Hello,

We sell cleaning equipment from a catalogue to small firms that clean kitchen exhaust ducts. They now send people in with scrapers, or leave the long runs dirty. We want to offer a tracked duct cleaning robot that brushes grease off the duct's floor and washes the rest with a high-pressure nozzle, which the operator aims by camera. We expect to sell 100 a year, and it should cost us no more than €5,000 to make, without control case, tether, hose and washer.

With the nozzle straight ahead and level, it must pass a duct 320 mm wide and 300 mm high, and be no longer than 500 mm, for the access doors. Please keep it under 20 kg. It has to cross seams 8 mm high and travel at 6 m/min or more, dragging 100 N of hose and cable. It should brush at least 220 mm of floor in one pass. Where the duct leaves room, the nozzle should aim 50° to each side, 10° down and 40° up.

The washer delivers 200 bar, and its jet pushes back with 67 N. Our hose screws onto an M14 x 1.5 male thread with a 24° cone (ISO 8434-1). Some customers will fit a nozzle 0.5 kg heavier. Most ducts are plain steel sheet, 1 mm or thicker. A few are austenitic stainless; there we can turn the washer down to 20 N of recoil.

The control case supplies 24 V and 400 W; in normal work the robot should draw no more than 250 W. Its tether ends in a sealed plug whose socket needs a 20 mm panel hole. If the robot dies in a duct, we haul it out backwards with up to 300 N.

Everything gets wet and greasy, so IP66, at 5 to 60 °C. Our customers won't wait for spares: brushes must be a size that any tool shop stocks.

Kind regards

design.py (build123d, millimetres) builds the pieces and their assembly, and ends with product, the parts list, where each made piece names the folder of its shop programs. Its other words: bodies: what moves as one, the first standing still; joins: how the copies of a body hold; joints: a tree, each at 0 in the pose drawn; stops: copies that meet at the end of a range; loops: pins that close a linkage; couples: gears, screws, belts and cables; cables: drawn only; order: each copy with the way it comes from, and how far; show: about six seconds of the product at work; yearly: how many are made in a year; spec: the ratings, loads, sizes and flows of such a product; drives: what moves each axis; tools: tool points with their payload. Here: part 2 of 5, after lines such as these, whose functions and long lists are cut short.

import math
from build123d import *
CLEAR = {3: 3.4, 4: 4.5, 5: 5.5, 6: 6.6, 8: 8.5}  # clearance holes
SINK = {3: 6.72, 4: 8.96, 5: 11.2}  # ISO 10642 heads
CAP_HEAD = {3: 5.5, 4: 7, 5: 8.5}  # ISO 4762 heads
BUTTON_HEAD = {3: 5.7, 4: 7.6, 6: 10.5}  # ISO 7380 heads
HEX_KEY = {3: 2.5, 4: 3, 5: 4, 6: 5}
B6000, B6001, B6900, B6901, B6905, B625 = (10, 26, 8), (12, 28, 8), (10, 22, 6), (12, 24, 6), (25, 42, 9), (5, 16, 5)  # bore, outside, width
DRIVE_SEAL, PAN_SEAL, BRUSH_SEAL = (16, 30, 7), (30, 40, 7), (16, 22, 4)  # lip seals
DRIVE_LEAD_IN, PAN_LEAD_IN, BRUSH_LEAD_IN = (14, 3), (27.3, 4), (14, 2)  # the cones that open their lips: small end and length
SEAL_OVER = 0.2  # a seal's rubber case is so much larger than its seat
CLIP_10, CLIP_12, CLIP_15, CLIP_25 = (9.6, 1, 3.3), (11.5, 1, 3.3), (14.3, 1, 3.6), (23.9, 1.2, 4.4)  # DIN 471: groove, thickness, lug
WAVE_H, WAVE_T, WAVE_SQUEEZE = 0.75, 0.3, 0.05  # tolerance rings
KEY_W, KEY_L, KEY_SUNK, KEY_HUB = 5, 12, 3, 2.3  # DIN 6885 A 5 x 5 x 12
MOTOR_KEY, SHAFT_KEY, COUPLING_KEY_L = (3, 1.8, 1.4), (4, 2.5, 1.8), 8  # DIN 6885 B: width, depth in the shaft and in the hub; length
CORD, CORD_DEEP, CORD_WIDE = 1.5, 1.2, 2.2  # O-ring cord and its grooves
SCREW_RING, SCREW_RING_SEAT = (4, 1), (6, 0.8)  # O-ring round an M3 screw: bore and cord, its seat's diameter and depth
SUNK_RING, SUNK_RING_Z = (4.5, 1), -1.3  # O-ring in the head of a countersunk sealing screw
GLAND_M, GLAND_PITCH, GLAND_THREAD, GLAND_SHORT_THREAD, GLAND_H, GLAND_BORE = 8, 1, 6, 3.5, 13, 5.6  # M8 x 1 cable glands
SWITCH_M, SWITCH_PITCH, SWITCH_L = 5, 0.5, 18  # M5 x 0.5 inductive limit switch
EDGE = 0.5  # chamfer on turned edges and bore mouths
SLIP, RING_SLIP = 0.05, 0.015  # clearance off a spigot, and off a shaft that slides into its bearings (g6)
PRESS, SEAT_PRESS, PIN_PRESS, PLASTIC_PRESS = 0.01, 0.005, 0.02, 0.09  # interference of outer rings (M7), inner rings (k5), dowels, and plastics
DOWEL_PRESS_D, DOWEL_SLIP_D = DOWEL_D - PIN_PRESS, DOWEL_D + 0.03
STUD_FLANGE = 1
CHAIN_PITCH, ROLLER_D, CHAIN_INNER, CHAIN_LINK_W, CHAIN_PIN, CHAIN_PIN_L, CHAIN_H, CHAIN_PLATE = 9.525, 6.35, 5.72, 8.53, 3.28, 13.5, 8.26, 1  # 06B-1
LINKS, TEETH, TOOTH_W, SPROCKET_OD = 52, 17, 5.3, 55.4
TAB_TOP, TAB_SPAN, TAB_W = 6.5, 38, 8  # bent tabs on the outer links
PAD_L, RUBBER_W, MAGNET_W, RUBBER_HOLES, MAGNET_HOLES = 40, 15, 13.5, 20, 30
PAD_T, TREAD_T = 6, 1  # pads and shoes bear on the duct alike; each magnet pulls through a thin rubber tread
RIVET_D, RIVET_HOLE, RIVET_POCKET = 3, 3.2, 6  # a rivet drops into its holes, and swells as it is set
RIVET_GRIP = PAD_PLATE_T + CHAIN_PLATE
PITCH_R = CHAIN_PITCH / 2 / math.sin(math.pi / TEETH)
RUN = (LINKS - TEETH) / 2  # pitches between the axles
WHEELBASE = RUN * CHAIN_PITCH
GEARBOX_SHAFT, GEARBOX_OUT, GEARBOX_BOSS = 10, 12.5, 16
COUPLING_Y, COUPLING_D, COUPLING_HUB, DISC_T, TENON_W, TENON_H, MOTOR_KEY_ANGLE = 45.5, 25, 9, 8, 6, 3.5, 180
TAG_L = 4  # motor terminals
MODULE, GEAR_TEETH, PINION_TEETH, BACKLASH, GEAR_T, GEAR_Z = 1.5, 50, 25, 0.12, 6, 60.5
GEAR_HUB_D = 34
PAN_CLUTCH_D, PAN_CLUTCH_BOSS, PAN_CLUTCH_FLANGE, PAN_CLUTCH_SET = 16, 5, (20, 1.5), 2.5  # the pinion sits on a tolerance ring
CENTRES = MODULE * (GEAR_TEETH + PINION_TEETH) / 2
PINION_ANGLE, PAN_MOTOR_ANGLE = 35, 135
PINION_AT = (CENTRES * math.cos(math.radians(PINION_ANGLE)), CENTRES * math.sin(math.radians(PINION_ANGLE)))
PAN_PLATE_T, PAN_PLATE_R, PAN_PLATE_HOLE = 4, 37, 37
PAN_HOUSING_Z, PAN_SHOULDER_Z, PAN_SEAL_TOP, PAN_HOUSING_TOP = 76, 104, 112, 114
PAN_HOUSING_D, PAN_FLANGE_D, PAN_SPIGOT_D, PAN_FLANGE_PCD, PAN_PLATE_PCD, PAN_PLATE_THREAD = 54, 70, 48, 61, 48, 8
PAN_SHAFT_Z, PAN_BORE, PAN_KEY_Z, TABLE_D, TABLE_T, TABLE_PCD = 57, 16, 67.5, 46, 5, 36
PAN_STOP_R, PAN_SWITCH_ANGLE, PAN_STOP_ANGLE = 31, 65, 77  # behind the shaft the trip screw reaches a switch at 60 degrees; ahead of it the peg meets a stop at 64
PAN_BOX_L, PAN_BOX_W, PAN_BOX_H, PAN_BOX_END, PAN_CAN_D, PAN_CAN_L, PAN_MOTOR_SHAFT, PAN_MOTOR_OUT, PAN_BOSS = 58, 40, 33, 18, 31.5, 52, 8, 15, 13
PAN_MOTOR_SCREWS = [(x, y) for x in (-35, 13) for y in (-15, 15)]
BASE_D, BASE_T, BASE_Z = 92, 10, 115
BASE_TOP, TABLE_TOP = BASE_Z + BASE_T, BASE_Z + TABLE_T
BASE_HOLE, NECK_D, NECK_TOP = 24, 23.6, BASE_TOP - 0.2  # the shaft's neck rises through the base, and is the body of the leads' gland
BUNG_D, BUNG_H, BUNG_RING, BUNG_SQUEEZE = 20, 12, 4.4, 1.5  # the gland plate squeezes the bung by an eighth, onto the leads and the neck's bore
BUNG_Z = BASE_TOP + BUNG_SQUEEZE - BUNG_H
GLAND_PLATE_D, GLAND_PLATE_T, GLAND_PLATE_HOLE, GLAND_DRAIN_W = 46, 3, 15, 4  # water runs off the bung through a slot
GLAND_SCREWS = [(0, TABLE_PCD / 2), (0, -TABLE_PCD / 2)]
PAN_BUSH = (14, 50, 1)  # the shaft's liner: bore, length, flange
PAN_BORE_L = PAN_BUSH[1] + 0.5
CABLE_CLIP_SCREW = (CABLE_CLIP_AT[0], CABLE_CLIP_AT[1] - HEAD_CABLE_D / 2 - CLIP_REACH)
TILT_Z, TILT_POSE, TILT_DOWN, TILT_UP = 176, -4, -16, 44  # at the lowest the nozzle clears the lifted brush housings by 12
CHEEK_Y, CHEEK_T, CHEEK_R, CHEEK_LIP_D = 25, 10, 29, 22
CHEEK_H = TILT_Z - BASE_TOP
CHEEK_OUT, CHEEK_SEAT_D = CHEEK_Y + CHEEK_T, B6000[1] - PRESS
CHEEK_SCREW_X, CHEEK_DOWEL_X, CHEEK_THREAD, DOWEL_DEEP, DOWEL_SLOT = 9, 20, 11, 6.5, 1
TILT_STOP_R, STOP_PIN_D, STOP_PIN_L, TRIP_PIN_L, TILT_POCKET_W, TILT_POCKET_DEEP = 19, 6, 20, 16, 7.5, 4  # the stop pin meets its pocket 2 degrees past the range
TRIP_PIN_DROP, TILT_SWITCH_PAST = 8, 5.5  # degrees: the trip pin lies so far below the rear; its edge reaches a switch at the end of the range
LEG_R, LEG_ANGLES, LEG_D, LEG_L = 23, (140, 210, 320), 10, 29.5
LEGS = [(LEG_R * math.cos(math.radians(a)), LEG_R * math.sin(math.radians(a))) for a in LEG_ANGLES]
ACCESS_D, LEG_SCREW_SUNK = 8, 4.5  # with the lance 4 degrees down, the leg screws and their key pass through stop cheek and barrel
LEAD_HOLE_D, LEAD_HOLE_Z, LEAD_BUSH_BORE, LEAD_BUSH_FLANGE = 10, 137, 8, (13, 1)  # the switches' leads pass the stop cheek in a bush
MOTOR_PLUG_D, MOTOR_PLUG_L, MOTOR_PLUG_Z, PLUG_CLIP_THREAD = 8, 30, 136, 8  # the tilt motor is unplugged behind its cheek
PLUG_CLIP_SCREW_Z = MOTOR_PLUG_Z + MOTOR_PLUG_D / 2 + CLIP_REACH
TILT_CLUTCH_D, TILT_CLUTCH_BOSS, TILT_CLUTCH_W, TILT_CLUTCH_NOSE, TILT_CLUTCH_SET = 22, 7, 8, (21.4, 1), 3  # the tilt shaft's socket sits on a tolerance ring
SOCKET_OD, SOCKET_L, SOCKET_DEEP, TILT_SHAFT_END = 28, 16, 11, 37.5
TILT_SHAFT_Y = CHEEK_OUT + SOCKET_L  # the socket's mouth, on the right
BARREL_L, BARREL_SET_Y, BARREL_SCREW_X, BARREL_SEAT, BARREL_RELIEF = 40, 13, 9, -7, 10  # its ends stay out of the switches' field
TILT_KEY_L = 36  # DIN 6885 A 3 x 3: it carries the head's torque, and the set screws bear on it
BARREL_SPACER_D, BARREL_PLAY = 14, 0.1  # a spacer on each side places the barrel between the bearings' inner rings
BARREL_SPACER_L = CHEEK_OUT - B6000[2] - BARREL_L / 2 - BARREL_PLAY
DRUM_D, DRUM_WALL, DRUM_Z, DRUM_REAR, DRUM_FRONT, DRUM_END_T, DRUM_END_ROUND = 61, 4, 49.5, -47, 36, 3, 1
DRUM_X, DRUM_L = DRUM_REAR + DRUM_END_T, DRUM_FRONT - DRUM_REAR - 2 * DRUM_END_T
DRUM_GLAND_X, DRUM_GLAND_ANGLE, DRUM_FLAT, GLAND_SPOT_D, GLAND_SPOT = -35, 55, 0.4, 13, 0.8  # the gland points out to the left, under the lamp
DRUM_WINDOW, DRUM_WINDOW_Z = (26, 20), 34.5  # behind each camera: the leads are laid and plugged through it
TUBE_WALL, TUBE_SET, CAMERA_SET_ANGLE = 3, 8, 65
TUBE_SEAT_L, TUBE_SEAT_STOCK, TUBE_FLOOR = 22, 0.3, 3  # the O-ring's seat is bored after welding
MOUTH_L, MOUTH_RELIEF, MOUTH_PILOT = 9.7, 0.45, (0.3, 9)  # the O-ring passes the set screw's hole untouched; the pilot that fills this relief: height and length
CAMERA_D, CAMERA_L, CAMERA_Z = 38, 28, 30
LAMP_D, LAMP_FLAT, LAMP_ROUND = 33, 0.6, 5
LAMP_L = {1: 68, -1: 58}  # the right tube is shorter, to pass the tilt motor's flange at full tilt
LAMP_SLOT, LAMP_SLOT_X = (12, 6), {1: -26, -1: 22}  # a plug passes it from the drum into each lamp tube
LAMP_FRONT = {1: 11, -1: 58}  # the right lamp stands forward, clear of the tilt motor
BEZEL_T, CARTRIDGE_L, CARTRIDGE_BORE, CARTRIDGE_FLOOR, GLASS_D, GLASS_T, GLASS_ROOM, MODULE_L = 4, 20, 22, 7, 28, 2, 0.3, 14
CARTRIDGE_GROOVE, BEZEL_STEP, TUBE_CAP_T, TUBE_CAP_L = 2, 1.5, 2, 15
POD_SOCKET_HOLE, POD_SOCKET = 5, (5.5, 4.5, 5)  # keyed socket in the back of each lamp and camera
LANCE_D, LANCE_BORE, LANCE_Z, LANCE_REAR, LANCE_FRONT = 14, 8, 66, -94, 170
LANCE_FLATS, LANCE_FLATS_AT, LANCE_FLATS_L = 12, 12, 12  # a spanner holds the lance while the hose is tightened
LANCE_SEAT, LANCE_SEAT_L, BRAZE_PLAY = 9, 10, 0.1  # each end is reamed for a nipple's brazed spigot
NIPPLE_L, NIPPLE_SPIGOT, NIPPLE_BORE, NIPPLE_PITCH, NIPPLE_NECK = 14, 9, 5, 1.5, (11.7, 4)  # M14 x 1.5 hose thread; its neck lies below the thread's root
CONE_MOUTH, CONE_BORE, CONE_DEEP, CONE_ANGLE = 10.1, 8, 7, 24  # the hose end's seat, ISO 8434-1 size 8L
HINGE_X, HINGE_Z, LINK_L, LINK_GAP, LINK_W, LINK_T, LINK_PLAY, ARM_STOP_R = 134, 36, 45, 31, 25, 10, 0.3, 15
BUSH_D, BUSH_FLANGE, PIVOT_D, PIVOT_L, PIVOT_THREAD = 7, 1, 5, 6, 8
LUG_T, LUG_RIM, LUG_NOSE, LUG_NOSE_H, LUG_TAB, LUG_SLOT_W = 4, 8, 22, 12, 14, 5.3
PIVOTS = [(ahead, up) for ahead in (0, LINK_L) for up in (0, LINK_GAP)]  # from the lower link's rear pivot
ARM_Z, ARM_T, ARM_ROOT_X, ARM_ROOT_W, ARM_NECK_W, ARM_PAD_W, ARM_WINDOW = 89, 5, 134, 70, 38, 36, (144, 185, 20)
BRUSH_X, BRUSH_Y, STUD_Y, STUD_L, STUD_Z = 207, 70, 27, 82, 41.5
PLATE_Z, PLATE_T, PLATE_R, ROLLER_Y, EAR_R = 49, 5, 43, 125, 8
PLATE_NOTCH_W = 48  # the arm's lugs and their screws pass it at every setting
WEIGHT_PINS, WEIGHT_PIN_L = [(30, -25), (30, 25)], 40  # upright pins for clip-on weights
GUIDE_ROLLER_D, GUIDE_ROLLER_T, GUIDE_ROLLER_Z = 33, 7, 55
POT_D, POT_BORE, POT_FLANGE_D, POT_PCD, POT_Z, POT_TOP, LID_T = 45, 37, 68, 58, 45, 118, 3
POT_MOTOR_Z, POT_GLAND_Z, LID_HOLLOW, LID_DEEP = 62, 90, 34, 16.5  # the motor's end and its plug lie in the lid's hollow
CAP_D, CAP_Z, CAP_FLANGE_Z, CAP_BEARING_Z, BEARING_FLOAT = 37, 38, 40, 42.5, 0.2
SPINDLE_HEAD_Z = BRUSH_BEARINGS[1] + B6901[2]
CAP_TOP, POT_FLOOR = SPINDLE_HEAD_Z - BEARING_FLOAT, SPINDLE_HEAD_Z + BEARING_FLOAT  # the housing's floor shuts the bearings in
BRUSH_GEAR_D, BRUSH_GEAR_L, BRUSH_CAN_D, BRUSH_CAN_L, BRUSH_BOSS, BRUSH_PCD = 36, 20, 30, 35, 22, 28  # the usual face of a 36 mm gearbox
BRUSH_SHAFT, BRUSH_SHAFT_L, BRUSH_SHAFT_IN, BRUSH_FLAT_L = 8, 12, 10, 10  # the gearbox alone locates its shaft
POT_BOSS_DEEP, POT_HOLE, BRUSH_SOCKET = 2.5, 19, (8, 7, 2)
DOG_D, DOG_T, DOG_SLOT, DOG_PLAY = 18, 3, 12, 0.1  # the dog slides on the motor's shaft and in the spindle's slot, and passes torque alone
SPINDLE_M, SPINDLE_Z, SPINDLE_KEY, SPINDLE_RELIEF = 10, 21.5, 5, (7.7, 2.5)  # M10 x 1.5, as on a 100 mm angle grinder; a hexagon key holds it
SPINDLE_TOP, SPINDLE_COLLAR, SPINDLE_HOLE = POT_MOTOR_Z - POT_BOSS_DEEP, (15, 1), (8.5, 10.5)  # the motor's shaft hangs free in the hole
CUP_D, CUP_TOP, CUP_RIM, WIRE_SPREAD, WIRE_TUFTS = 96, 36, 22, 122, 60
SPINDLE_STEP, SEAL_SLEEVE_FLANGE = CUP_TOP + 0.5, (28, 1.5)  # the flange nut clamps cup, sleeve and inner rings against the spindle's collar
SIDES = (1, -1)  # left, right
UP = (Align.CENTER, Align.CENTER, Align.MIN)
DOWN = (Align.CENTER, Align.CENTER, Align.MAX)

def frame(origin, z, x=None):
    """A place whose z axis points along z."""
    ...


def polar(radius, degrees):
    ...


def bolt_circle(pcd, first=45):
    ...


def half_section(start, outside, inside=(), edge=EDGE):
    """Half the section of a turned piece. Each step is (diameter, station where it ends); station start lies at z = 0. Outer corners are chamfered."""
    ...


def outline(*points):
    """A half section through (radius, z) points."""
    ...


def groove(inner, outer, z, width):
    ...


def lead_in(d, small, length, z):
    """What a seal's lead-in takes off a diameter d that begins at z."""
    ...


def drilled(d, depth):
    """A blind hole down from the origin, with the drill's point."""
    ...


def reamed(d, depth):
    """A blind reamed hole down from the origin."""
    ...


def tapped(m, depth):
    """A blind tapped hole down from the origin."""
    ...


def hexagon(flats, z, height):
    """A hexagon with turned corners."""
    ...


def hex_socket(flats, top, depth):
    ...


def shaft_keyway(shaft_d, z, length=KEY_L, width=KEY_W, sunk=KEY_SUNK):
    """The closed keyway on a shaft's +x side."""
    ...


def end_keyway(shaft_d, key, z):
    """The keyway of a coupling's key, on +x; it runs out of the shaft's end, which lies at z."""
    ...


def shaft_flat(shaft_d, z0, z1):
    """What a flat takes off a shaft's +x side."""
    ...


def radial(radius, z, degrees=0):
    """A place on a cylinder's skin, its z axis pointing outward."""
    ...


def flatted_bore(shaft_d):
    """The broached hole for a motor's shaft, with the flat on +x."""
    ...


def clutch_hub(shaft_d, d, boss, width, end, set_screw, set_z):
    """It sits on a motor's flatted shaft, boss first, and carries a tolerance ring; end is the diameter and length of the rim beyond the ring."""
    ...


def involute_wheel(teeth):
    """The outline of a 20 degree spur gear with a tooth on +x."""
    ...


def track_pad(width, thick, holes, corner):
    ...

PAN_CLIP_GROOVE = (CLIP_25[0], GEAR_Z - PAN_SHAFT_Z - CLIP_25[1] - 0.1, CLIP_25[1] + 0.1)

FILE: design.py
def make_pan_shaft():
    with BuildPart() as shaft:
        revolve(half_section(PAN_SHAFT_Z, [(B6905[0] - RING_SLIP, PAN_SHOULDER_Z), (PAN_SEAL[0], BASE_Z), (TABLE_D - SLIP, TABLE_TOP), (NECK_D, NECK_TOP)],
                             [(PAN_BUSH[0], BUNG_Z), (BUNG_D, NECK_TOP)]), Axis.Z)
        with Locations(frame((0, 0, 0), (0, 0, -1))):
            CounterSinkHole(PAN_BORE / 2, PAN_BORE / 2 + EDGE, PAN_BORE_L, 90)
        revolve(lead_in(PAN_SEAL[0], *PAN_LEAD_IN, PAN_SHOULDER_Z - PAN_SHAFT_Z), Axis.Z, mode=Mode.SUBTRACT)
        revolve(groove(PAN_CLIP_GROOVE[0], PAN_SEAL[0], *PAN_CLIP_GROOVE[1:]), Axis.Z, mode=Mode.SUBTRACT)
        add(shaft_keyway(B6905[0], PAN_KEY_Z - PAN_SHAFT_Z), mode=Mode.SUBTRACT)
        with Locations(*bolt_circle(TABLE_PCD), *GLAND_SCREWS):
            Hole(2)
    return shaft.part


def gear_blank(teeth, bore, *hub):
    """hub: its diameter and the wheel's length in all."""
    steps = [(MODULE * (teeth + 2), GEAR_T)] + [hub] * bool(hub)
    with BuildPart() as blank:
        revolve(half_section(0, steps, [(bore, steps[-1][1])], 0.3), Axis.Z)
    return blank.part


def make_pan_gear():
    length = PAN_HOUSING_Z - GEAR_Z
    with BuildPart() as gear:
        add(gear_blank(GEAR_TEETH, B6905[0], GEAR_HUB_D, length))
        extrude(involute_wheel(GEAR_TEETH), length, mode=Mode.INTERSECT)
        Box(B6905[0] / 2 + KEY_HUB, KEY_W, length, align=(Align.MIN, Align.CENTER, Align.MIN), mode=Mode.SUBTRACT)
        with PolarLocations(PAN_STOP_R, 2):
            Hole(2)  # M4 for the peg that meets the stops, and for the screw that trips the limit switches
    return gear.part


def make_pan_pinion():
    with BuildPart() as pinion:
        add(gear_blank(PINION_TEETH, PAN_CLUTCH_D))
        extrude(involute_wheel(PINION_TEETH), GEAR_T, mode=Mode.INTERSECT)
    return pinion.part


def make_pan_clutch_hub():
    return clutch_hub(PAN_MOTOR_SHAFT, PAN_CLUTCH_D, PAN_CLUTCH_BOSS, GEAR_T, PAN_CLUTCH_FLANGE, 3, PAN_CLUTCH_SET)


PAN_MOTOR_ON_PLATE = Location((*PINION_AT, 0), PAN_MOTOR_ANGLE)
PAN_STOPS = [polar(PAN_STOP_R, side * PAN_STOP_ANGLE) for side in SIDES]
PAN_SWITCHES = [polar(PAN_STOP_R, 180 + side * PAN_SWITCH_ANGLE) for side in SIDES]


def make_pan_motor_plate():
    with BuildPart() as plate:
        with BuildSketch():
            Circle(PAN_PLATE_R)
            with Locations(PAN_MOTOR_ON_PLATE * Pos(PAN_BOX_END - PAN_BOX_L / 2, -PAN_BOX_W / 2)):
                RectangleRounded(PAN_BOX_L + 2, CENTRES + PAN_BOX_W / 2, 5, align=(Align.CENTER, Align.MIN))
            Circle(PAN_PLATE_HOLE / 2, mode=Mode.SUBTRACT)
            with Locations(PAN_MOTOR_ON_PLATE):
                Circle(PAN_BOSS / 2 + 0.1, mode=Mode.SUBTRACT)
                with Locations(*PAN_MOTOR_SCREWS):
                    Circle(CLEAR[4] / 2, mode=Mode.SUBTRACT)
            with Locations(*PAN_STOPS):
                Circle(2, mode=Mode.SUBTRACT)
            with Locations(*PAN_SWITCHES):
                Circle(SWITCH_M / 2, mode=Mode.SUBTRACT)
        extrude(amount=PAN_PLATE_T)
        with Locations(*[frame((x, y, 0), (0, 0, -1)) for x, y in bolt_circle(PAN_PLATE_PCD, 0)]):
            CounterSinkHole(CLEAR[3] / 2, SINK[3] / 2, counter_sink_angle=90)
    return plate.part


CHEEK_SCREWS = [(x * CHEEK_SCREW_X, y * (CHEEK_Y + CHEEK_T / 2)) for y in SIDES for x in SIDES]
CHEEK_DOWELS = [(x * CHEEK_DOWEL_X, y * (CHEEK_Y + CHEEK_T / 2)) for y in SIDES for x in SIDES]


def make_turret_base():
    with BuildPart() as base:
        revolve(half_section(0, [(BASE_D, BASE_T)], [(TABLE_D, TABLE_T), (BASE_HOLE, BASE_T)]), Axis.Z)
        with Locations(*[(x, y, BASE_T) for x, y in bolt_circle(TABLE_PCD)]):
            CounterSinkHole(CLEAR[4] / 2, SINK[4] / 2, counter_sink_angle=90)
        with Locations(*[frame((x, y, 0), (0, 0, -1)) for x, y in CHEEK_SCREWS]):
            CounterSinkHole(CLEAR[5] / 2, SINK[5] / 2, counter_sink_angle=90)
        with Locations(*[(x, y, BASE_T) for x, y in CHEEK_DOWELS]):
            add(reamed(DOWEL_PRESS_D, DOWEL_DEEP), mode=Mode.SUBTRACT)
        with Locations(*GLAND_SCREWS):
            Hole(CLEAR[4] / 2)
        with Locations(CABLE_CLIP_SCREW):
            Hole(2)
    return base.part


def make_gland_plate():
    with BuildPart() as plate:
        with BuildSketch() as flat:
            Circle(GLAND_PLATE_D / 2)
            Circle(GLAND_PLATE_HOLE / 2, mode=Mode.SUBTRACT)
            Rectangle(GLAND_PLATE_D, GLAND_DRAIN_W, align=(Align.MAX, Align.CENTER), mode=Mode.SUBTRACT)
            fillet([v for v in flat.vertices() if v.X < -1], 1)
            with Locations(*GLAND_SCREWS):
                Circle(CLEAR[4] / 2, mode=Mode.SUBTRACT)
        extrude(amount=GLAND_PLATE_T)
    return plate.part


# ================================================================ tilt
def cheek_outline():
    with BuildSketch() as side:
        Circle(CHEEK_R)
        Rectangle(2 * CHEEK_R, CHEEK_H, align=(Align.CENTER, Align.MAX))
    return side.sketch


def cheek():
    """What both cheeks share: the origin is the tilt axis in the inner face, y is up."""
    with BuildPart() as plate:
        extrude(cheek_outline(), CHEEK_T)
        with Locations((0, 0, CHEEK_T)):
            CounterBoreHole(CHEEK_LIP_D / 2, CHEEK_SEAT_D / 2, B6000[2])
            Cone(CHEEK_SEAT_D / 2, CHEEK_SEAT_D / 2 + 0.3, 0.3, align=DOWN, mode=Mode.SUBTRACT)
        foot = Plane((0, -CHEEK_H, CHEEK_T / 2), (1, 0, 0), (0, -1, 0))
        with Locations(foot):
            with Locations((-CHEEK_SCREW_X, 0), (CHEEK_SCREW_X, 0)):
                add(tapped(5, CHEEK_THREAD), mode=Mode.SUBTRACT)
            with Locations((-CHEEK_DOWEL_X, 0)):
                add(reamed(DOWEL_SLIP_D, DOWEL_DEEP), mode=Mode.SUBTRACT)
        with BuildSketch(foot):  # the second dowel has a slot
            with Locations((CHEEK_DOWEL_X, 0)):
                SlotCenterToCenter(DOWEL_SLOT, DOWEL_SLIP_D)
        extrude(amount=-DOWEL_DEEP, mode=Mode.SUBTRACT)
    return plate.part


PLUG_CLIP_SCREW = (-CHEEK_R, PLUG_CLIP_SCREW_Z - TILT_Z, CHEEK_T / 2)  # in the rear edge


def make_motor_cheek():
    with BuildPart() as plate:
        add(cheek())
        with Locations(*[frame((x, y, 0), (0, 0, -1)) for x, y in LEGS]):
            CounterBoreHole(CLEAR[4] / 2, ACCESS_D / 2, LEG_SCREW_SUNK)
        with Locations(frame(PLUG_CLIP_SCREW, (-1, 0, 0))):
            add(tapped(4, PLUG_CLIP_THREAD), mode=Mode.SUBTRACT)
    return plate.part


TILT_POCKET = (180 - TILT_UP, TILT_UP - TILT_DOWN)  # first angle and sweep; it lies ahead of the shaft, and the switches behind it
TILT_SWITCHES = [polar(TILT_STOP_R, -TRIP_PIN_DROP - a) for a in (TILT_UP + TILT_SWITCH_PAST, TILT_DOWN - TILT_SWITCH_PAST)]
CHEEK_ACCESS, LEAD_HOLE = [(-x, y) for x, y in LEGS], (0, LEAD_HOLE_Z - TILT_Z)


def tilt_pocket():
    """The barrel's stop pin runs in it."""
    with BuildSketch() as pocket:
        with BuildLine(mode=Mode.PRIVATE) as swing:
            CenterArc((0, 0), TILT_STOP_R, *TILT_POCKET)
        SlotArc(swing.edge(), TILT_POCKET_W)
    return pocket.sketch


def make_stop_cheek():
    with BuildPart() as plate:
        add(cheek())
        extrude(tilt_pocket(), TILT_POCKET_DEEP, (0, 0, 1), mode=Mode.SUBTRACT)
        with Locations(*TILT_SWITCHES):
            Hole(SWITCH_M / 2)
        with Locations(*CHEEK_ACCESS):
            Hole(ACCESS_D / 2)
        with Locations((*LEAD_HOLE, CHEEK_T)):
            CounterSinkHole(LEAD_HOLE_D / 2, LEAD_HOLE_D / 2 + EDGE, counter_sink_angle=90)
    return plate.part


TILT_CLIP_GROOVE = (CLIP_10[0], TILT_SHAFT_Y + CHEEK_OUT + 0.1, CLIP_10[1] + 0.1)


def make_tilt_shaft():
    length = TILT_SHAFT_Y + TILT_SHAFT_END
    with BuildPart() as shaft:
        revolve(half_section(0, [(SOCKET_OD, SOCKET_L - 1), (B6000[0] + 4, SOCKET_L), (B6000[0] + SEAT_PRESS, length)], [(TILT_CLUTCH_D, SOCKET_DEEP), (0, length)]), Axis.Z)
        revolve(groove(TILT_CLIP_GROOVE[0], SOCKET_OD, *TILT_CLIP_GROOVE[1:]), Axis.Z, mode=Mode.SUBTRACT)
        add(shaft_keyway(B6000[0], TILT_SHAFT_Y, TILT_KEY_L, *MOTOR_KEY[:2]), mode=Mode.SUBTRACT)
    return shaft.part


def make_tilt_clutch_hub():
    return clutch_hub(GEARBOX_SHAFT, TILT_CLUTCH_D, TILT_CLUTCH_BOSS, TILT_CLUTCH_W, TILT_CLUTCH_NOSE, 4, TILT_CLUTCH_SET)


BARREL_BORE, BARREL_PIN_DEEP, BARREL_POCKET_D = 10.05, 12, 8
STOP_PIN_AT, TRIP_PIN_AT = polar(TILT_STOP_R, 270), polar(TILT_STOP_R, 90 - TRIP_PIN_DROP)
BARREL_ACCESS = [polar(LEG_R, 270 + TILT_POSE - a) for a in LEG_ANGLES]


def make_barrel():
    """Its axis is the tilt axis; +x points down, away from the drum, and +y to the rear."""
    middle = BARREL_L / 2
    with BuildPart() as barrel:
        revolve(half_section(0, [(2 * CHEEK_R, BARREL_L)], [(BARREL_BORE, BARREL_L)]), Axis.Z)
        with Locations(frame((-DRUM_Z, 0, middle), (0, 1, 0))):
            Hole(DRUM_D / 2)  # the saddle
        with Locations(*[radial(CHEEK_R, middle + side * BARREL_SET_Y) for side in SIDES]):
            Hole(3, CHEEK_R)
            add(drilled(CLEAR[6], BARREL_RELIEF), mode=Mode.SUBTRACT)
        with Locations(*[frame((CHEEK_R, side * BARREL_SCREW_X, middle), (1, 0, 0)) for side in SIDES]):
            CounterBoreHole(CLEAR[4] / 2, BARREL_POCKET_D / 2, CHEEK_R + BARREL_SEAT)
        with Locations((*STOP_PIN_AT, BARREL_L), (*TRIP_PIN_AT, BARREL_L)):
            add(reamed(STOP_PIN_D - PIN_PRESS, BARREL_PIN_DEEP), mode=Mode.SUBTRACT)
        with Locations(*BARREL_ACCESS):
            Hole(ACCESS_D / 2)
        Box(B6000[0] / 2 + MOTOR_KEY[2], MOTOR_KEY[0], BARREL_L, align=(Align.MIN, Align.CENTER, Align.MIN), mode=Mode.SUBTRACT)
    return barrel.part


BARREL_SPACER_BORE = B6000[0] + 0.2


def make_barrel_spacer():
    with BuildPart() as spacer:
        revolve(half_section(0, [(BARREL_SPACER_D, BARREL_SPACER_L)], [(BARREL_SPACER_BORE, BARREL_SPACER_L)], 0.3), Axis.Z)
    return spacer.part


# ================================================================ head: round pieces have z along the lance, +x down and +y to the left
def lamp_slot(radius, z, side):
    """It passes the left (1) or right (-1) wall of a tube."""
    with BuildPart() as slot:
        with BuildSketch(Plane(radial(radius, z, 90 * side))):
            SlotOverall(*LAMP_SLOT)
        extrude(amount=-radius / 2)
    return slot.part


def make_drum():
    r = DRUM_D / 2
    with BuildPart() as drum:
        revolve(half_section(0, [(DRUM_D, DRUM_L)], [(DRUM_D - 2 * DRUM_WALL, DRUM_L)], 0), Axis.Z)
        Box(DRUM_D + 1, DRUM_D - 2 * DRUM_FLAT, DRUM_L, align=UP, mode=Mode.INTERSECT)  # seats for the lamp tubes
        add([lamp_slot(r, LAMP_SLOT_X[side] - DRUM_X, side) for side in SIDES], mode=Mode.SUBTRACT)
        with Locations(*[radial(r, side * BARREL_SCREW_X - DRUM_X) for side in SIDES]):
            Hole(2, r)
        with Locations(radial(r, DRUM_GLAND_X - DRUM_X, DRUM_GLAND_ANGLE)):
            CounterBoreHole(GLAND_M / 2, GLAND_SPOT_D / 2, GLAND_SPOT, r)
    return drum.part


def make_drum_end():
    with BuildPart() as end:
        with BuildSketch():
            Circle(DRUM_D / 2)
            Rectangle(DRUM_D + 1, DRUM_D - 2 * DRUM_FLAT, mode=Mode.INTERSECT)
            with Locations((DRUM_Z - CAMERA_Z, 0)):
                Circle(CAMERA_D / 2)
            with Locations((DRUM_Z - DRUM_WINDOW_Z, 0)):
                SlotOverall(*DRUM_WINDOW, rotation=90, mode=Mode.SUBTRACT)
            with Locations((DRUM_Z - LANCE_Z, 0)):
                Circle(LANCE_D / 2 + 0.1, mode=Mode.SUBTRACT)
        extrude(amount=DRUM_END_T)
        fillet(end.faces().sort_by(Axis.Z)[-1].outer_wire().edges(), DRUM_END_ROUND)
    return end.part


def turned_bore(tube_d):
    return tube_d - 2 * (TUBE_WALL + TUBE_SEAT_STOCK)


def tube_mouth(tube_d, stock):
    """Down from the origin: the relief, a 30 degree lead-in and the O-ring's seat, on which stock is left."""
    seat, relief = tube_d / 2 - TUBE_WALL - stock, tube_d / 2 - TUBE_WALL + MOUTH_RELIEF
    cone_end = MOUTH_L + (relief - seat) / math.tan(math.radians(30))
    with BuildPart() as mouth:
        revolve(outline((0, 0), (0, -TUBE_SEAT_L), (seat, -TUBE_SEAT_L), (seat, -cone_end), (relief, -MOUTH_L), (relief, -0.3), (relief + 0.3, 0)), Axis.Z)
    return mouth.part


def make_camera_tube(stock=0):
    with BuildPart() as tube:
        revolve(half_section(0, [(CAMERA_D, CAMERA_L)], [(turned_bore(CAMERA_D), CAMERA_L)], 0.3), Axis.Z)
        with Locations((0, 0, CAMERA_L)):
            add(tube_mouth(CAMERA_D, stock), mode=Mode.SUBTRACT)
        with Locations(radial(CAMERA_D / 2, CAMERA_L - TUBE_SET)):
            Hole(1.5, CAMERA_D / 2)
    return tube.part


LAMP_SLOT_Z = {side: LAMP_SLOT_X[side] - LAMP_FRONT[side] + LAMP_L[side] for side in SIDES}  # from the tube's rear end


def lamp_tube_cuts(side, stock):
    """The mouth, the flat that lies on the drum, and the slot through it."""
    length = LAMP_L[side]
    with BuildPart() as cuts:
        with Locations((0, 0, length)):
            add(tube_mouth(LAMP_D, stock))
        with Locations((0, -side * LAMP_D / 2)):
            Box(LAMP_D, 2 * LAMP_FLAT, length, align=UP)
        add(lamp_slot(LAMP_D / 2, LAMP_SLOT_Z[side], -side))
    return cuts.part


def make_lamp_tube(stock=0):
    """The left one, which has a cap at the rear."""
    length = LAMP_L[1]
    with BuildPart() as tube:
        revolve(half_section(0, [(LAMP_D, length)], [(turned_bore(LAMP_D), length)], 0.3), Axis.Z)
        add(lamp_tube_cuts(1, stock), mode=Mode.SUBTRACT)
        add(tube_mouth(LAMP_D, stock), rotation=(180, 0, 0), mode=Mode.SUBTRACT)
        with Locations(radial(LAMP_D / 2, TUBE_SET), radial(LAMP_D / 2, length - TUBE_SET)):
            Hole(1.5, LAMP_D / 2)
    return tube.part


def make_right_lamp_tube(stock=0):
    """Its rear is closed and rounded."""
    length = LAMP_L[-1]
    with BuildPart() as tube:
        Cylinder(LAMP_D / 2, length, align=UP)
        fillet(tube.edges().group_by(Axis.Z)[0], LAMP_ROUND)
        chamfer(tube.edges().group_by(Axis.Z)[-1], 0.3)
        with Locations((0, 0, TUBE_FLOOR)):
            Cylinder(turned_bore(LAMP_D) / 2, length, align=UP, mode=Mode.SUBTRACT)
        add(lamp_tube_cuts(-1, stock), mode=Mode.SUBTRACT)
        with Locations(radial(LAMP_D / 2, length - TUBE_SET)):
            Hole(1.5, LAMP_D / 2)
    return tube.part


def make_lance():
    with BuildPart() as lance:
        with BuildSketch():
            Circle(LANCE_D / 2)
            Circle(LANCE_BORE / 2, mode=Mode.SUBTRACT)
        extrude(amount=LANCE_FRONT - LANCE_REAR)
        with Locations(*[(0, side * (LANCE_FLATS + LANCE_D) / 2, LANCE_FLATS_AT) for side in SIDES]):
            Box(LANCE_D, LANCE_D, LANCE_FLATS_L, align=UP, mode=Mode.SUBTRACT)
        with Locations(frame((0, 0, 0), (0, 0, -1)), (0, 0, LANCE_FRONT - LANCE_REAR)):
            add(reamed(LANCE_SEAT, LANCE_SEAT_L), mode=Mode.SUBTRACT)
    return lance.part


NIPPLE_GROOVE = (NIPPLE_NECK[0], NIPPLE_SPIGOT, NIPPLE_NECK[1])
CONE_SLOPE = math.tan(math.radians(CONE_ANGLE / 2))
CONE_L = (CONE_MOUTH - CONE_BORE) / 2 / CONE_SLOPE


def make_lance_nipple():
    length = NIPPLE_SPIGOT + NIPPLE_L
    with BuildPart() as nipple:
        revolve(half_section(0, [(LANCE_SEAT - BRAZE_PLAY, NIPPLE_SPIGOT), (LANCE_D, length)], [(NIPPLE_BORE, length)], 0), Axis.Z)
        chamfer(nipple.edges().group_by(Axis.Z)[-1].sort_by(SortBy.RADIUS)[-1], 1)
        chamfer(nipple.edges().group_by(Axis.Z)[0].sort_by(SortBy.RADIUS)[-1], 0.3)
        revolve(groove(NIPPLE_GROOVE[0], LANCE_D, *NIPPLE_GROOVE[1:]), Axis.Z, mode=Mode.SUBTRACT)
        revolve(outline((0, length), (0, length - CONE_DEEP), (CONE_BORE / 2, length - CONE_DEEP), (CONE_BORE / 2, length - CONE_L), (CONE_MOUTH / 2, length)), Axis.Z, mode=Mode.SUBTRACT)
    return nipple.part


def cartridge_groove(tube_d):
    return tube_d - 2 * TUBE_WALL - 2 * CORD_DEEP, CARTRIDGE_GROOVE, 2


def tube_plug(tube_d, length, bezel, inside=(), bezel_step=BEZEL_STEP):
    """What slides into a tube: the land with the O-ring's groove, a cone up to the pilot, and the bezel."""
    bore, cone = tube_d - 2 * TUBE_WALL, 1
    land, pilot, step = bore - 0.2, bore + 2 * MOUTH_PILOT[0], length - MOUTH_PILOT[1] - cone
    d, z, width = cartridge_groove(tube_d)
    with BuildPart() as plug:
        revolve(half_section(0, [(land, step), (pilot, length), (tube_d - bezel_step, length + bezel)], inside, 0.3), Axis.Z)
        revolve(lead_in(pilot, land, cone, step), Axis.Z, mode=Mode.SUBTRACT)
        revolve(groove(d, tube_d, z, width), Axis.Z, mode=Mode.SUBTRACT)
    return plug.part


def cartridge(tube_d):
    """A sealed cup with a bezel, which slides into a tube of the head."""
    length = CARTRIDGE_L + BEZEL_T
    with BuildPart() as cup:
        add(tube_plug(tube_d, CARTRIDGE_L, BEZEL_T, [(0, CARTRIDGE_FLOOR), (CARTRIDGE_BORE, length - GLASS_T - GLASS_ROOM), (GLASS_D + 2 * GLASS_ROOM, length)]))
        Hole(POD_SOCKET_HOLE / 2)
    return cup.part


def make_lamp_tube_cap():
    return tube_plug(LAMP_D, TUBE_CAP_L, TUBE_CAP_T)


def make_lamp_housing():
    return cartridge(LAMP_D)


def make_camera_housing():
    return cartridge(CAMERA_D)


# ================================================================ brush unit
LINK_HOLES = (0, ARM_STOP_R, LINK_L)  # only the lower link has screws in the middle pair


def make_arm_link():
    """Its origin is the rear pivot in its left face; z runs along the hinge, y is up."""
    with BuildPart() as link:
        with Locations((LINK_L / 2, 0)):
            Box(LINK_L + LINK_T, LINK_T, LINK_W, align=UP)
        with Locations(*[frame((x, 0, z), (0, 0, way)) for z, way in ((0, -1), (LINK_W, 1)) for x in LINK_HOLES]):
            add(tapped(4, PIVOT_THREAD + 1), mode=Mode.SUBTRACT)
    return link.part


def make_arm_lug():
    """It hangs under the arm; its origin is the lower link's front pivot."""
    with BuildPart() as lug:
        with BuildSketch():
            Circle(LUG_RIM)
            Rectangle(2 * LUG_RIM, ARM_Z - HINGE_Z, align=(Align.CENTER, Align.MIN))
            with Locations(*PIVOTS[:2]):
                Circle(BUSH_D / 2, mode=Mode.SUBTRACT)
        extrude(amount=LUG_T)
    return lug.part


def make_brush_arm():
    """Its origin lies between the two studs."""
    root, neck = ARM_ROOT_X - BRUSH_X, -ARM_PAD_W / 2
    rear, front, width = ARM_WINDOW
    with BuildSketch() as window:
        with Locations((rear + width / 2 - BRUSH_X, 0)):
            Circle(width / 2)
            Rectangle(front - rear - width / 2, width, align=(Align.MIN, Align.CENTER))
        fillet(window.vertices().group_by(Axis.X)[-1], 3)
    with BuildPart() as arm:
        with BuildSketch() as flat:
            Polygon((root, -ARM_ROOT_W / 2), (neck, -ARM_NECK_W / 2), (neck, ARM_NECK_W / 2), (root, ARM_ROOT_W / 2), align=None)
            SlotCenterToCenter(2 * STUD_Y, ARM_PAD_W, rotation=90)
            fillet([v for v in flat.vertices() if v.X < neck + 0.1 and abs(abs(v.Y) - STUD_Y) > 0.1], 3)
            add(window.sketch, mode=Mode.SUBTRACT)
            with Locations((0, -STUD_Y), (0, STUD_Y)):
                Circle(CLEAR[8] / 2, mode=Mode.SUBTRACT)
        extrude(amount=ARM_T)
    return arm.part


POT_SCREWS = [(x, side * BRUSH_Y + y) for side in SIDES for x, y in bolt_circle(POT_PCD, 0)]


def make_brush_plate():
    with BuildPart() as plate:
        with BuildSketch():
            SlotCenterToCenter(2 * BRUSH_Y, 2 * PLATE_R, rotation=90)
            SlotCenterToCenter(2 * ROLLER_Y, 2 * EAR_R, rotation=90)
            with Locations((HINGE_X + LINK_L + LUG_RIM + 1 - BRUSH_X, 0)):
                RectangleRounded(PLATE_R, PLATE_NOTCH_W, 1, align=(Align.MAX, Align.CENTER), mode=Mode.SUBTRACT)
            for y, d in ((BRUSH_Y, POT_D + 0.3), (STUD_Y, CLEAR[8]), (ROLLER_Y, 5)):
                with Locations((0, -y), (0, y)):
                    Circle(d / 2, mode=Mode.SUBTRACT)
            with Locations(*POT_SCREWS):
                Circle(CLEAR[4] / 2 + 0.25, mode=Mode.SUBTRACT)
            with Locations(*WEIGHT_PINS):
                Circle(DOWEL_PRESS_D / 2, mode=Mode.SUBTRACT)
        extrude(amount=PLATE_T)
    return plate.part


POT_SPOT = 1.2


def make_brush_housing():
    with BuildPart() as pot:
        revolve(half_section(POT_Z, [(POT_FLANGE_D, PLATE_Z), (POT_D, POT_TOP)],
                             [(CAP_D + 2 * CORD_WIDE, POT_Z + CORD_DEEP), (CAP_D, POT_FLOOR), (POT_HOLE, POT_TOP)], 0.3), Axis.Z)
        with Locations((0, 0, POT_TOP - POT_Z)):
            add(tube_mouth(POT_D, 0), mode=Mode.SUBTRACT)
            Hole(POT_BORE / 2, POT_TOP - POT_MOTOR_Z)
            Hole(BRUSH_BOSS / 2, POT_TOP - POT_MOTOR_Z + POT_BOSS_DEEP)
        with Locations(*bolt_circle(POT_PCD, 0)):
            Hole(CLEAR[4] / 2)
        with Locations(*[frame((x, y, POT_FLOOR - POT_Z), (0, 0, -1)) for x, y in bolt_circle(BRUSH_PCD)]):
            CounterSinkHole(CLEAR[3] / 2, SINK[3] / 2, POT_MOTOR_Z - POT_FLOOR, 90)
        with Locations(radial(POT_D / 2, POT_GLAND_Z - POT_Z, 180)):
            CounterBoreHole(GLAND_M / 2, GLAND_SPOT_D / 2, POT_SPOT, POT_D / 2)
        with Locations(radial(POT_D / 2, POT_TOP - TUBE_SET - POT_Z, 270)):
            Hole(1.5, POT_D / 2)
    return pot.part


def make_housing_lid():
    with BuildPart() as lid:
        add(tube_plug(POT_D, TUBE_CAP_L, LID_T, bezel_step=0))
        Cylinder(LID_HOLLOW / 2, LID_DEEP, align=UP, mode=Mode.SUBTRACT)
    return lid.part


def make_bearing_cap():
    with BuildPart() as cap:
        revolve(half_section(CAP_Z, [(CAP_D, CAP_FLANGE_Z), (POT_FLANGE_D, POT_Z), (CAP_D - SLIP, CAP_TOP)], [(BRUSH_SEAL[1], CAP_BEARING_Z), (B6901[1] - PRESS, CAP_TOP)], 0.3), Axis.Z)
        with Locations(*bolt_circle(POT_PCD, 0)):
            Hole(2)
    return cap.part


SPINDLE_GROOVE = (SPINDLE_RELIEF[0], SPINDLE_STEP - SPINDLE_Z - SPINDLE_RELIEF[1], SPINDLE_RELIEF[1])

SPINDLE_KEY_HOLE = (SPINDLE_KEY + 0.1, SPINDLE_KEY + 1.5)  # the broach's pilot: diameter and depth


def make_brush_spindle():
    collar_d, collar_t = SPINDLE_COLLAR
    with BuildPart() as spindle:
        revolve(half_section(SPINDLE_Z, [(SPINDLE_M, SPINDLE_STEP), (B6901[0] - RING_SLIP, SPINDLE_HEAD_Z), (collar_d, SPINDLE_HEAD_Z + collar_t), (DOG_D, SPINDLE_TOP)], edge=0.3), Axis.Z)
        revolve(groove(SPINDLE_GROOVE[0], SPINDLE_M, *SPINDLE_GROOVE[1:]), Axis.Z, mode=Mode.SUBTRACT)
        with Locations((0, 0, SPINDLE_TOP - SPINDLE_Z)):
            add(drilled(*SPINDLE_HOLE), mode=Mode.SUBTRACT)
            Box(DOG_D, DOG_SLOT, DOG_T, align=DOWN, mode=Mode.SUBTRACT)
        with Locations(frame((0, 0, 0), (0, 0, -1))):
            add([drilled(*SPINDLE_KEY_HOLE), hex_socket(SPINDLE_KEY, 0, SPINDLE_KEY)], mode=Mode.SUBTRACT)
    return spindle.part


DOG_FLATS = DOG_SLOT - 2 * DOG_PLAY


def make_drive_dog():
    with BuildPart() as dog:
        revolve(half_section(0, [(DOG_D, DOG_T)], edge=0.3), Axis.Z)
        Box(DOG_D + 1, DOG_FLATS, DOG_T, align=UP, mode=Mode.INTERSECT)
        extrude(flatted_bore(BRUSH_SHAFT), DOG_T, mode=Mode.SUBTRACT)
    return dog.part


SLEEVE_BORE, SLEEVE_L = B6901[0] + SLIP, CAP_BEARING_Z - CUP_TOP


def make_seal_sleeve(stock=0):
    """The lip seal runs on it; its flange backs the cup and throws dirt off the seal. Stock is left for grinding."""
    d = BRUSH_SEAL[0] + 2 * stock
    with BuildPart() as sleeve:
        revolve(half_section(0, [SEAL_SLEEVE_FLANGE, (d, SLEEVE_L)], [(SLEEVE_BORE - 2 * stock, SLEEVE_L)], 0.3), Axis.Z)
        revolve(lead_in(d, BRUSH_LEAD_IN[0], -BRUSH_LEAD_IN[1], SLEEVE_L), Axis.Z, mode=Mode.SUBTRACT)
    return sleeve.part


ROLLER_LIP = GUIDE_ROLLER_T - B625[2]


def make_guide_roller():
    with BuildPart() as roller:
        revolve(half_section(0, [(GUIDE_ROLLER_D, GUIDE_ROLLER_T)], [(B625[1] - 3, ROLLER_LIP), (B625[1] - PLASTIC_PRESS, GUIDE_ROLLER_T)], 0), Axis.Z)
        fillet(roller.edges().filter_by(GeomType.CIRCLE).group_by(SortBy.RADIUS)[-1], 1.5)
        chamfer(roller.edges().filter_by(GeomType.CIRCLE).group_by(Axis.Z)[-1].sort_by(SortBy.RADIUS)[0], 0.3)
    return roller.part


# ================================================================ bought: fasteners, bearings and seals
def shank(m, length):
    return [(m / 2, -length + 0.12 * m), (0.38 * m, -length), (0, -length)]


def make_cap_screw(m, length):
    r = CAP_HEAD[m] / 2
    with BuildPart() as screw:
        revolve(outline(*shank(m, length)[::-1], (m / 2, 0), (r, 0), (r, 0.9 * m), (r - 0.1 * m, m), (0, m)), Axis.Z)
        add(hex_socket(HEX_KEY[m], m, 0.55 * m), mode=Mode.SUBTRACT)
    return screw.part


def make_countersunk_screw(m, length):
    with BuildPart() as screw:
        revolve(outline(*shank(m, length)[::-1], (m / 2, (m - SINK[m]) / 2), (SINK[m] / 2, 0), (0, 0)), Axis.Z)
        add(hex_socket(0.62 * m, 0, 0.44 * m), mode=Mode.SUBTRACT)
    return screw.part


def make_sealing_cap_screw(length):
    with BuildPart() as screw:
        add(make_cap_screw(4, length))
        revolve(groove(SCREW_RING[0], SCREW_RING[0] + 2.4, 0, SCREW_RING_SEAT[1]), Axis.Z, mode=Mode.SUBTRACT)
    return screw.part


def make_sealing_countersunk_screw(length):
    with BuildPart() as screw:
        add(make_countersunk_screw(4, length))
        with BuildSketch(Plane.XZ):
            with Locations(Location((sum(SUNK_RING) / 2, SUNK_RING_Z), 45)):
                Rectangle(1.3 * SUNK_RING[1], SUNK_RING[1])
        revolve(axis=Axis.Z, mode=Mode.SUBTRACT)
    return screw.part


def make_button_screw(m, length):
    r, top = BUTTON_HEAD[m] / 2, 0.55 * m
    with BuildPart() as screw:
        with BuildSketch(Plane.XZ):
            with BuildLine():
                Polyline((0.4 * m, top), (0, top), *shank(m, length)[::-1], (m / 2, 0), (r, 0), (r, 0.08 * m))
                RadiusArc((r, 0.08 * m), (0.4 * m, top), -1.1 * r)
            make_face()
        revolve(axis=Axis.Z)
        add(hex_socket(0.62 * m, top, 0.33 * m), mode=Mode.SUBTRACT)
    return screw.part


def make_set_screw(m, length):
    with BuildPart() as screw:
        revolve(outline(*shank(m, length)[::-1], (m / 2, 0), (0, 0)), Axis.Z)
        add(hex_socket(m / 2, 0, min(0.39 * length, m)), mode=Mode.SUBTRACT)
    return screw.part


def make_shoulder_screw():
    with BuildPart() as screw:
        revolve(outline(*shank(4, PIVOT_THREAD)[::-1], (2, 0), (PIVOT_D / 2, 0), (PIVOT_D / 2, PIVOT_L), (4.5, PIVOT_L), (4.5, PIVOT_L + 3.6), (4.1, PIVOT_L + 4), (0, PIVOT_L + 4)), Axis.Z)
        add(hex_socket(2.5, PIVOT_L + 4, 2), mode=Mode.SUBTRACT)
    return screw.part


def make_nut(m, flats, height):
    with BuildPart() as nut:
        add(hexagon(flats, 0, height))
        Hole(m / 2)
    return nut.part


def make_lock_nut():
    with BuildPart() as nut:
        add(hexagon(10, 0, 5.2))
        with Locations((0, 0, 5.2)):
            Cone(4.7, 4, 1.8, align=UP)
        Hole(3)
    return nut.part


def make_flange_nut():
    with BuildPart() as nut:
        add(hexagon(7, 0, 4.6))
        revolve(outline((0, 0), (5, 0), (5, 0.8), (3.4, 1.5), (0, 1.5)), Axis.Z)
        Hole(2)
    return nut.part


def make_washer(bore, d, t):
    with BuildPart() as washer:
        revolve(groove(bore, d, 0, t), Axis.Z)
    return washer.part


def make_pin(d, length):
    with BuildPart() as pin:
        revolve(half_section(0, [(d, length)], edge=0.4), Axis.Z)
    return pin.part


def make_threaded_rod():
    with BuildPart() as rod:
        Cylinder(4, STUD_L, align=DOWN)
        chamfer(rod.edges().filter_by(GeomType.CIRCLE), 0.6)
    return rod.part


def make_weld_stud(m, length):
    with BuildPart() as stud:
        revolve(half_section(0, [(m + 1.5, STUD_FLANGE), (m, length)], edge=0), Axis.Z)
    return stud.part


def make_rivet():
    r, head, dome = RIVET_D / 2, 0.875 * RIVET_D, 0.6 * RIVET_D
    with BuildPart() as rivet:
        with BuildSketch(Plane.XZ):
            with BuildLine():
                RadiusArc((0, dome), (head, 0), 2.8)
                Polyline((head, 0), (r, 0), (r, -RIVET_GRIP), (head, -RIVET_GRIP))
                RadiusArc((head, -RIVET_GRIP), (0, -RIVET_GRIP - dome), 2.8)
                Line((0, -RIVET_GRIP - dome), (0, dome))
            make_face()
        revolve(axis=Axis.Z)
    return rivet.part


def make_key(length, width):
    with BuildPart() as key:
        with BuildSketch():
            SlotOverall(length, width)
        extrude(amount=width)
    return key.part


def make_coupling_key(width):
    with BuildPart() as key:
        Box(COUPLING_KEY_L, width, width, align=UP)
    return key.part


def make_circlip(seat, t, lug):
    inner = seat / 2
    with BuildPart() as clip:
        with BuildSketch():
            with Locations((0, 0.12 * lug)):
                Circle(inner + 0.5 * lug)
            with Locations((0, -inner / 2)):
                Rectangle(3 * lug, inner + lug, align=(Align.CENTER, Align.MAX))
            Circle(inner + lug, mode=Mode.INTERSECT)
            Circle(inner, mode=Mode.SUBTRACT)
            Rectangle(0.9 * lug, inner + 2 * lug, align=(Align.CENTER, Align.MAX), mode=Mode.SUBTRACT)
            with Locations(*[(side * lug, -math.sqrt((inner + 0.55 * lug) ** 2 - lug ** 2)) for side in SIDES]):
                Circle(0.22 * lug, mode=Mode.SUBTRACT)
        extrude(amount=t)
    return clip.part


def make_bore_clip(seat, t, lug):
    outer = seat / 2
    with BuildPart() as clip:
        with BuildSketch():
            Circle(outer)
            with Locations((0, -0.12 * lug)):
                Circle(outer - 0.5 * lug, mode=Mode.SUBTRACT)
            with Locations((0, lug - outer)):
                Rectangle(2.8 * lug, lug, align=(Align.CENTER, Align.MAX))
            Circle(outer, mode=Mode.INTERSECT)
            Rectangle(1.1 * lug, seat, align=(Align.CENTER, Align.MAX), mode=Mode.SUBTRACT)
            with Locations(*[(side * lug, 0.7 * lug - outer) for side in SIDES]):
                Circle(0.2 * lug, mode=Mode.SUBTRACT)
        extrude(amount=t)
    return clip.part


def make_tolerance_ring(d, width):
    """A split band of spring steel, whose waves press on the bore d."""
    waves, seat, crest = round(1.2 * d), d / 2 - WAVE_H, d / 2 + WAVE_SQUEEZE - WAVE_T
    inside = [(r, (k + along) * 350 / waves) for k in range(waves) for r, along in ((seat, 0), (seat, 0.15), (crest, 0.4), (crest, 0.6), (seat, 0.85))] + [(seat, 350)]
    with BuildPart() as ring:
        with BuildSketch():
            Polygon(*[polar(r + WAVE_T, a) for r, a in inside], *[polar(r, a) for r, a in inside[::-1]], align=None)
        extrude(amount=width - 0.2)
    return ring.part


def make_inner_ring(bore, d, width):
    with BuildPart() as ring:
        revolve(half_section(0, [(bore + 0.32 * (d - bore), width)], [(bore, width)], 0.3), Axis.Z)
    return ring.part


def make_outer_ring(bore, d, width):
    """The outer ring with balls and seals."""
    inner, lip = bore / 2 + 0.16 * (d - bore) + 0.1, d / 2 - 0.15 * (d - bore)
    with BuildPart() as ring:
        revolve(outline((inner, 0.3), (lip, 0.3), (lip, 0), (d / 2 - 0.3, 0), (d / 2, 0.3), (d / 2, width - 0.3), (d / 2 - 0.3, width), (lip, width), (lip, width - 0.3), (inner, width - 0.3)), Axis.Z)
    return ring.part


def make_lip_seal(bore, d, width):
    """Its back lies on z = 0; the sprung lip points to +z."""
    r, h = bore / 2, (d + SEAL_OVER - bore) / 2
    case = [(0.93, 0), (1, 0.1), (1, 0.9), (0.93, 1), (0.76, 1), (0.72, 0.28)]
    lip = [(0.3, 0.28), (0.3, 0.56), (0.4, 0.66), (0.36, 0.88), (0.23, 0.95), (0, 0.72), (0.2, 0.28), (0.22, 0)]
    with BuildPart() as seal:
        revolve(outline(*[(r + a * h, b * width) for a, b in case], *[(r + a * width, b * width) for a, b in lip]), Axis.Z)
    return seal.part


def make_o_ring(bore, cord=CORD):
    with BuildPart() as ring:
        Torus((bore + cord) / 2, cord / 2)
    return ring.part


def make_flanged_bush():
    inner, outer = PIVOT_D / 2 + 0.03, (BUSH_D + PLASTIC_PRESS) / 2
    with BuildPart() as bush:
        revolve(outline((inner, -LUG_T), (outer, -LUG_T), (outer, 0), (5.5, 0), (5.5, BUSH_FLANGE), (inner, BUSH_FLANGE)), Axis.Z)
    return bush.part


def make_eye_bolt():
    with BuildPart() as eye:
        revolve(outline(*shank(6, 13)[::-1], (3, 0), (10, 0), (10, 2), (6, 6), (0, 6)), Axis.Z)
        with Locations((0, 0, 18.5)):
            Torus(14, 4, rotation=(90, 0, 0))
    return eye.part


# ================================================================ bought: running gear
def chain_links():
    """The place of each link's middle, from the top of the idler forward; z points out of the loop."""
    def pin(s):
        s %= LINKS
        if s >= LINKS / 2:
            return Vector(WHEELBASE, 0, 0) - pin(s - LINKS / 2)
        across, up = polar(PITCH_R, 90 - max(s - RUN, 0) * 360 / TEETH)
        return Vector(min(s, RUN) * CHAIN_PITCH + across, 0, up)

    return [Location(Plane((pin(s) + pin(s + 1)) / 2, pin(s + 1) - pin(s), (pin(s + 1) - pin(s)).cross(Vector(0, 1, 0)))) for s in range(LINKS)]


RUBBER_LINKS, MAGNET_LINKS = chain_links()[1::4], chain_links()[3::4]


def make_chain():
    with BuildPart() as inner:
        with BuildSketch(Plane.XZ.offset(CHAIN_INNER / 2), Plane.XZ.offset(-CHAIN_LINK_W / 2)):
            SlotCenterToCenter(CHAIN_PITCH, CHAIN_H)
        extrude(amount=(CHAIN_LINK_W - CHAIN_INNER) / 2)
        with GridLocations(CHAIN_PITCH, 0, 2, 1):
            Cylinder(ROLLER_D / 2, CHAIN_INNER, rotation=(90, 0, 0))
    with BuildPart() as chain:
        add([inner.part.moved(place) for place in chain_links()[::2]] + [outer_link(holes).moved(place) for holes, places in ((RUBBER_HOLES, RUBBER_LINKS), (MAGNET_HOLES, MAGNET_LINKS)) for place in places])
    return chain.part


def outer_link(holes):
    side = CHAIN_LINK_W / 2 + 0.05
    with BuildPart() as link:
        with BuildSketch(Plane.XZ.offset(side)):
            SlotCenterToCenter(CHAIN_PITCH, CHAIN_H)
            Rectangle(TAB_W, TAB_TOP, align=(Align.CENTER, Align.MIN))
        extrude(amount=CHAIN_PLATE)
        with Locations((0, -side, TAB_TOP)):
            Box(TAB_W, TAB_SPAN / 2 - side, CHAIN_PLATE, align=(Align.CENTER, Align.MAX, Align.MAX))
        with Locations((0, -holes / 2)):
            Hole(RIVET_HOLE / 2)
        mirror(about=Plane.XZ)
        with GridLocations(CHAIN_PITCH, 0, 2, 1):
            Cylinder(CHAIN_PIN / 2, CHAIN_PIN_L, rotation=(90, 0, 0))
    return link.part


def shoe_layer(keep):
    with BuildPart() as layer:
        add(track_pad(MAGNET_W, PAD_T, MAGNET_HOLES, 1))
        split(bisect_by=Plane.XY.offset(PAD_T - TREAD_T), keep=keep)
    return layer.part


def make_magnet_shoe():
    return shoe_layer(Keep.BOTTOM)


def make_shoe_tread():
    return shoe_layer(Keep.TOP)


def make_worm_gearbox(tail, nose, width, thick, boss, shaft, screws):
    """The mounting face lies on z = 0, the shaft points to +z and the motor to -x."""
    with BuildPart() as box:
        with BuildSketch():
            with Locations(((nose - tail) / 2, 0)):
                RectangleRounded(nose + tail, width, 3)
        extrude(amount=-thick)
        Cylinder(boss / 2, 1, align=UP)
        Hole(shaft / 2 + 0.05, thick - 3)
        with Locations(*screws):
            Hole(2, 6)
    return box.part


def make_motor_can(tail, thick, d, length):
    with BuildPart() as can:
        with Locations(frame((-tail, 0, -thick / 2), (-1, 0, 0))):
            Cylinder(d / 2, length, align=UP)
        fillet(can.faces().sort_by(Axis.X)[0].edges(), 1.5)
        with Locations(frame((-tail - length, 0, -thick / 2), (-1, 0, 0))):
            Cylinder(0.18 * d, 2.4, align=UP)  # rear bearing
            with Locations((0, -d / 3), (0, d / 3)):
                Box(2.8, 0.5, TAG_L, align=UP)  # terminals, with the suppressor between them
    return can.part


def make_motor_shaft(d, inside, out, flat):
    with BuildPart() as shaft:
        with Locations((0, 0, -inside)):
            Cylinder(d / 2, inside + out, align=UP)
        chamfer(shaft.edges().group_by(Axis.Z)[-1], 0.4)
        add(shaft_flat(d, out - flat, out), mode=Mode.SUBTRACT)
    return shaft.part


def make_keyed_motor_shaft(d, inside, out):
    with BuildPart() as shaft:
        with Locations((0, 0, -inside)):
            Cylinder(d / 2, inside + out, align=UP)
        chamfer(shaft.edges().group_by(Axis.Z)[-1], 0.4)
        add(end_keyway(d, MOTOR_KEY, out), mode=Mode.SUBTRACT)
    return shaft.part


def make_coupling_hub(bore, key, key_angle, tenon_angle):
    """The key carries the torque; the set screw, on +x, only keeps the hub in its place."""
    length = COUPLING_HUB + TENON_H
    with BuildPart() as hub:
        Cylinder(COUPLING_D / 2, COUPLING_HUB, align=UP)
        with BuildSketch():
            Rectangle(COUPLING_D, TENON_W, rotation=tenon_angle)
            Circle(COUPLING_D / 2, mode=Mode.INTERSECT)
        extrude(amount=length)
        Hole(bore / 2)
        Box(bore / 2 + key[2], key[0], length, rotation=(0, 0, key_angle), align=(Align.MIN, Align.CENTER, Align.MIN), mode=Mode.SUBTRACT)
        with Locations(radial(COUPLING_D / 2, COUPLING_HUB / 2)):
            Hole(2, COUPLING_D / 2)
    return hub.part


def make_coupling_disc():
    """The hubs' tenons slide in its crossed slots, which takes up the offset between motor and shaft."""
    deep = TENON_H + 0.1
    with BuildPart() as disc:
        Cylinder(COUPLING_D / 2, DISC_T, align=UP)
        Box(COUPLING_D, TENON_W, deep, align=UP, mode=Mode.SUBTRACT)
        with Locations((0, 0, DISC_T)):
            Box(TENON_W, COUPLING_D, deep, align=DOWN, mode=Mode.SUBTRACT)
    return disc.part
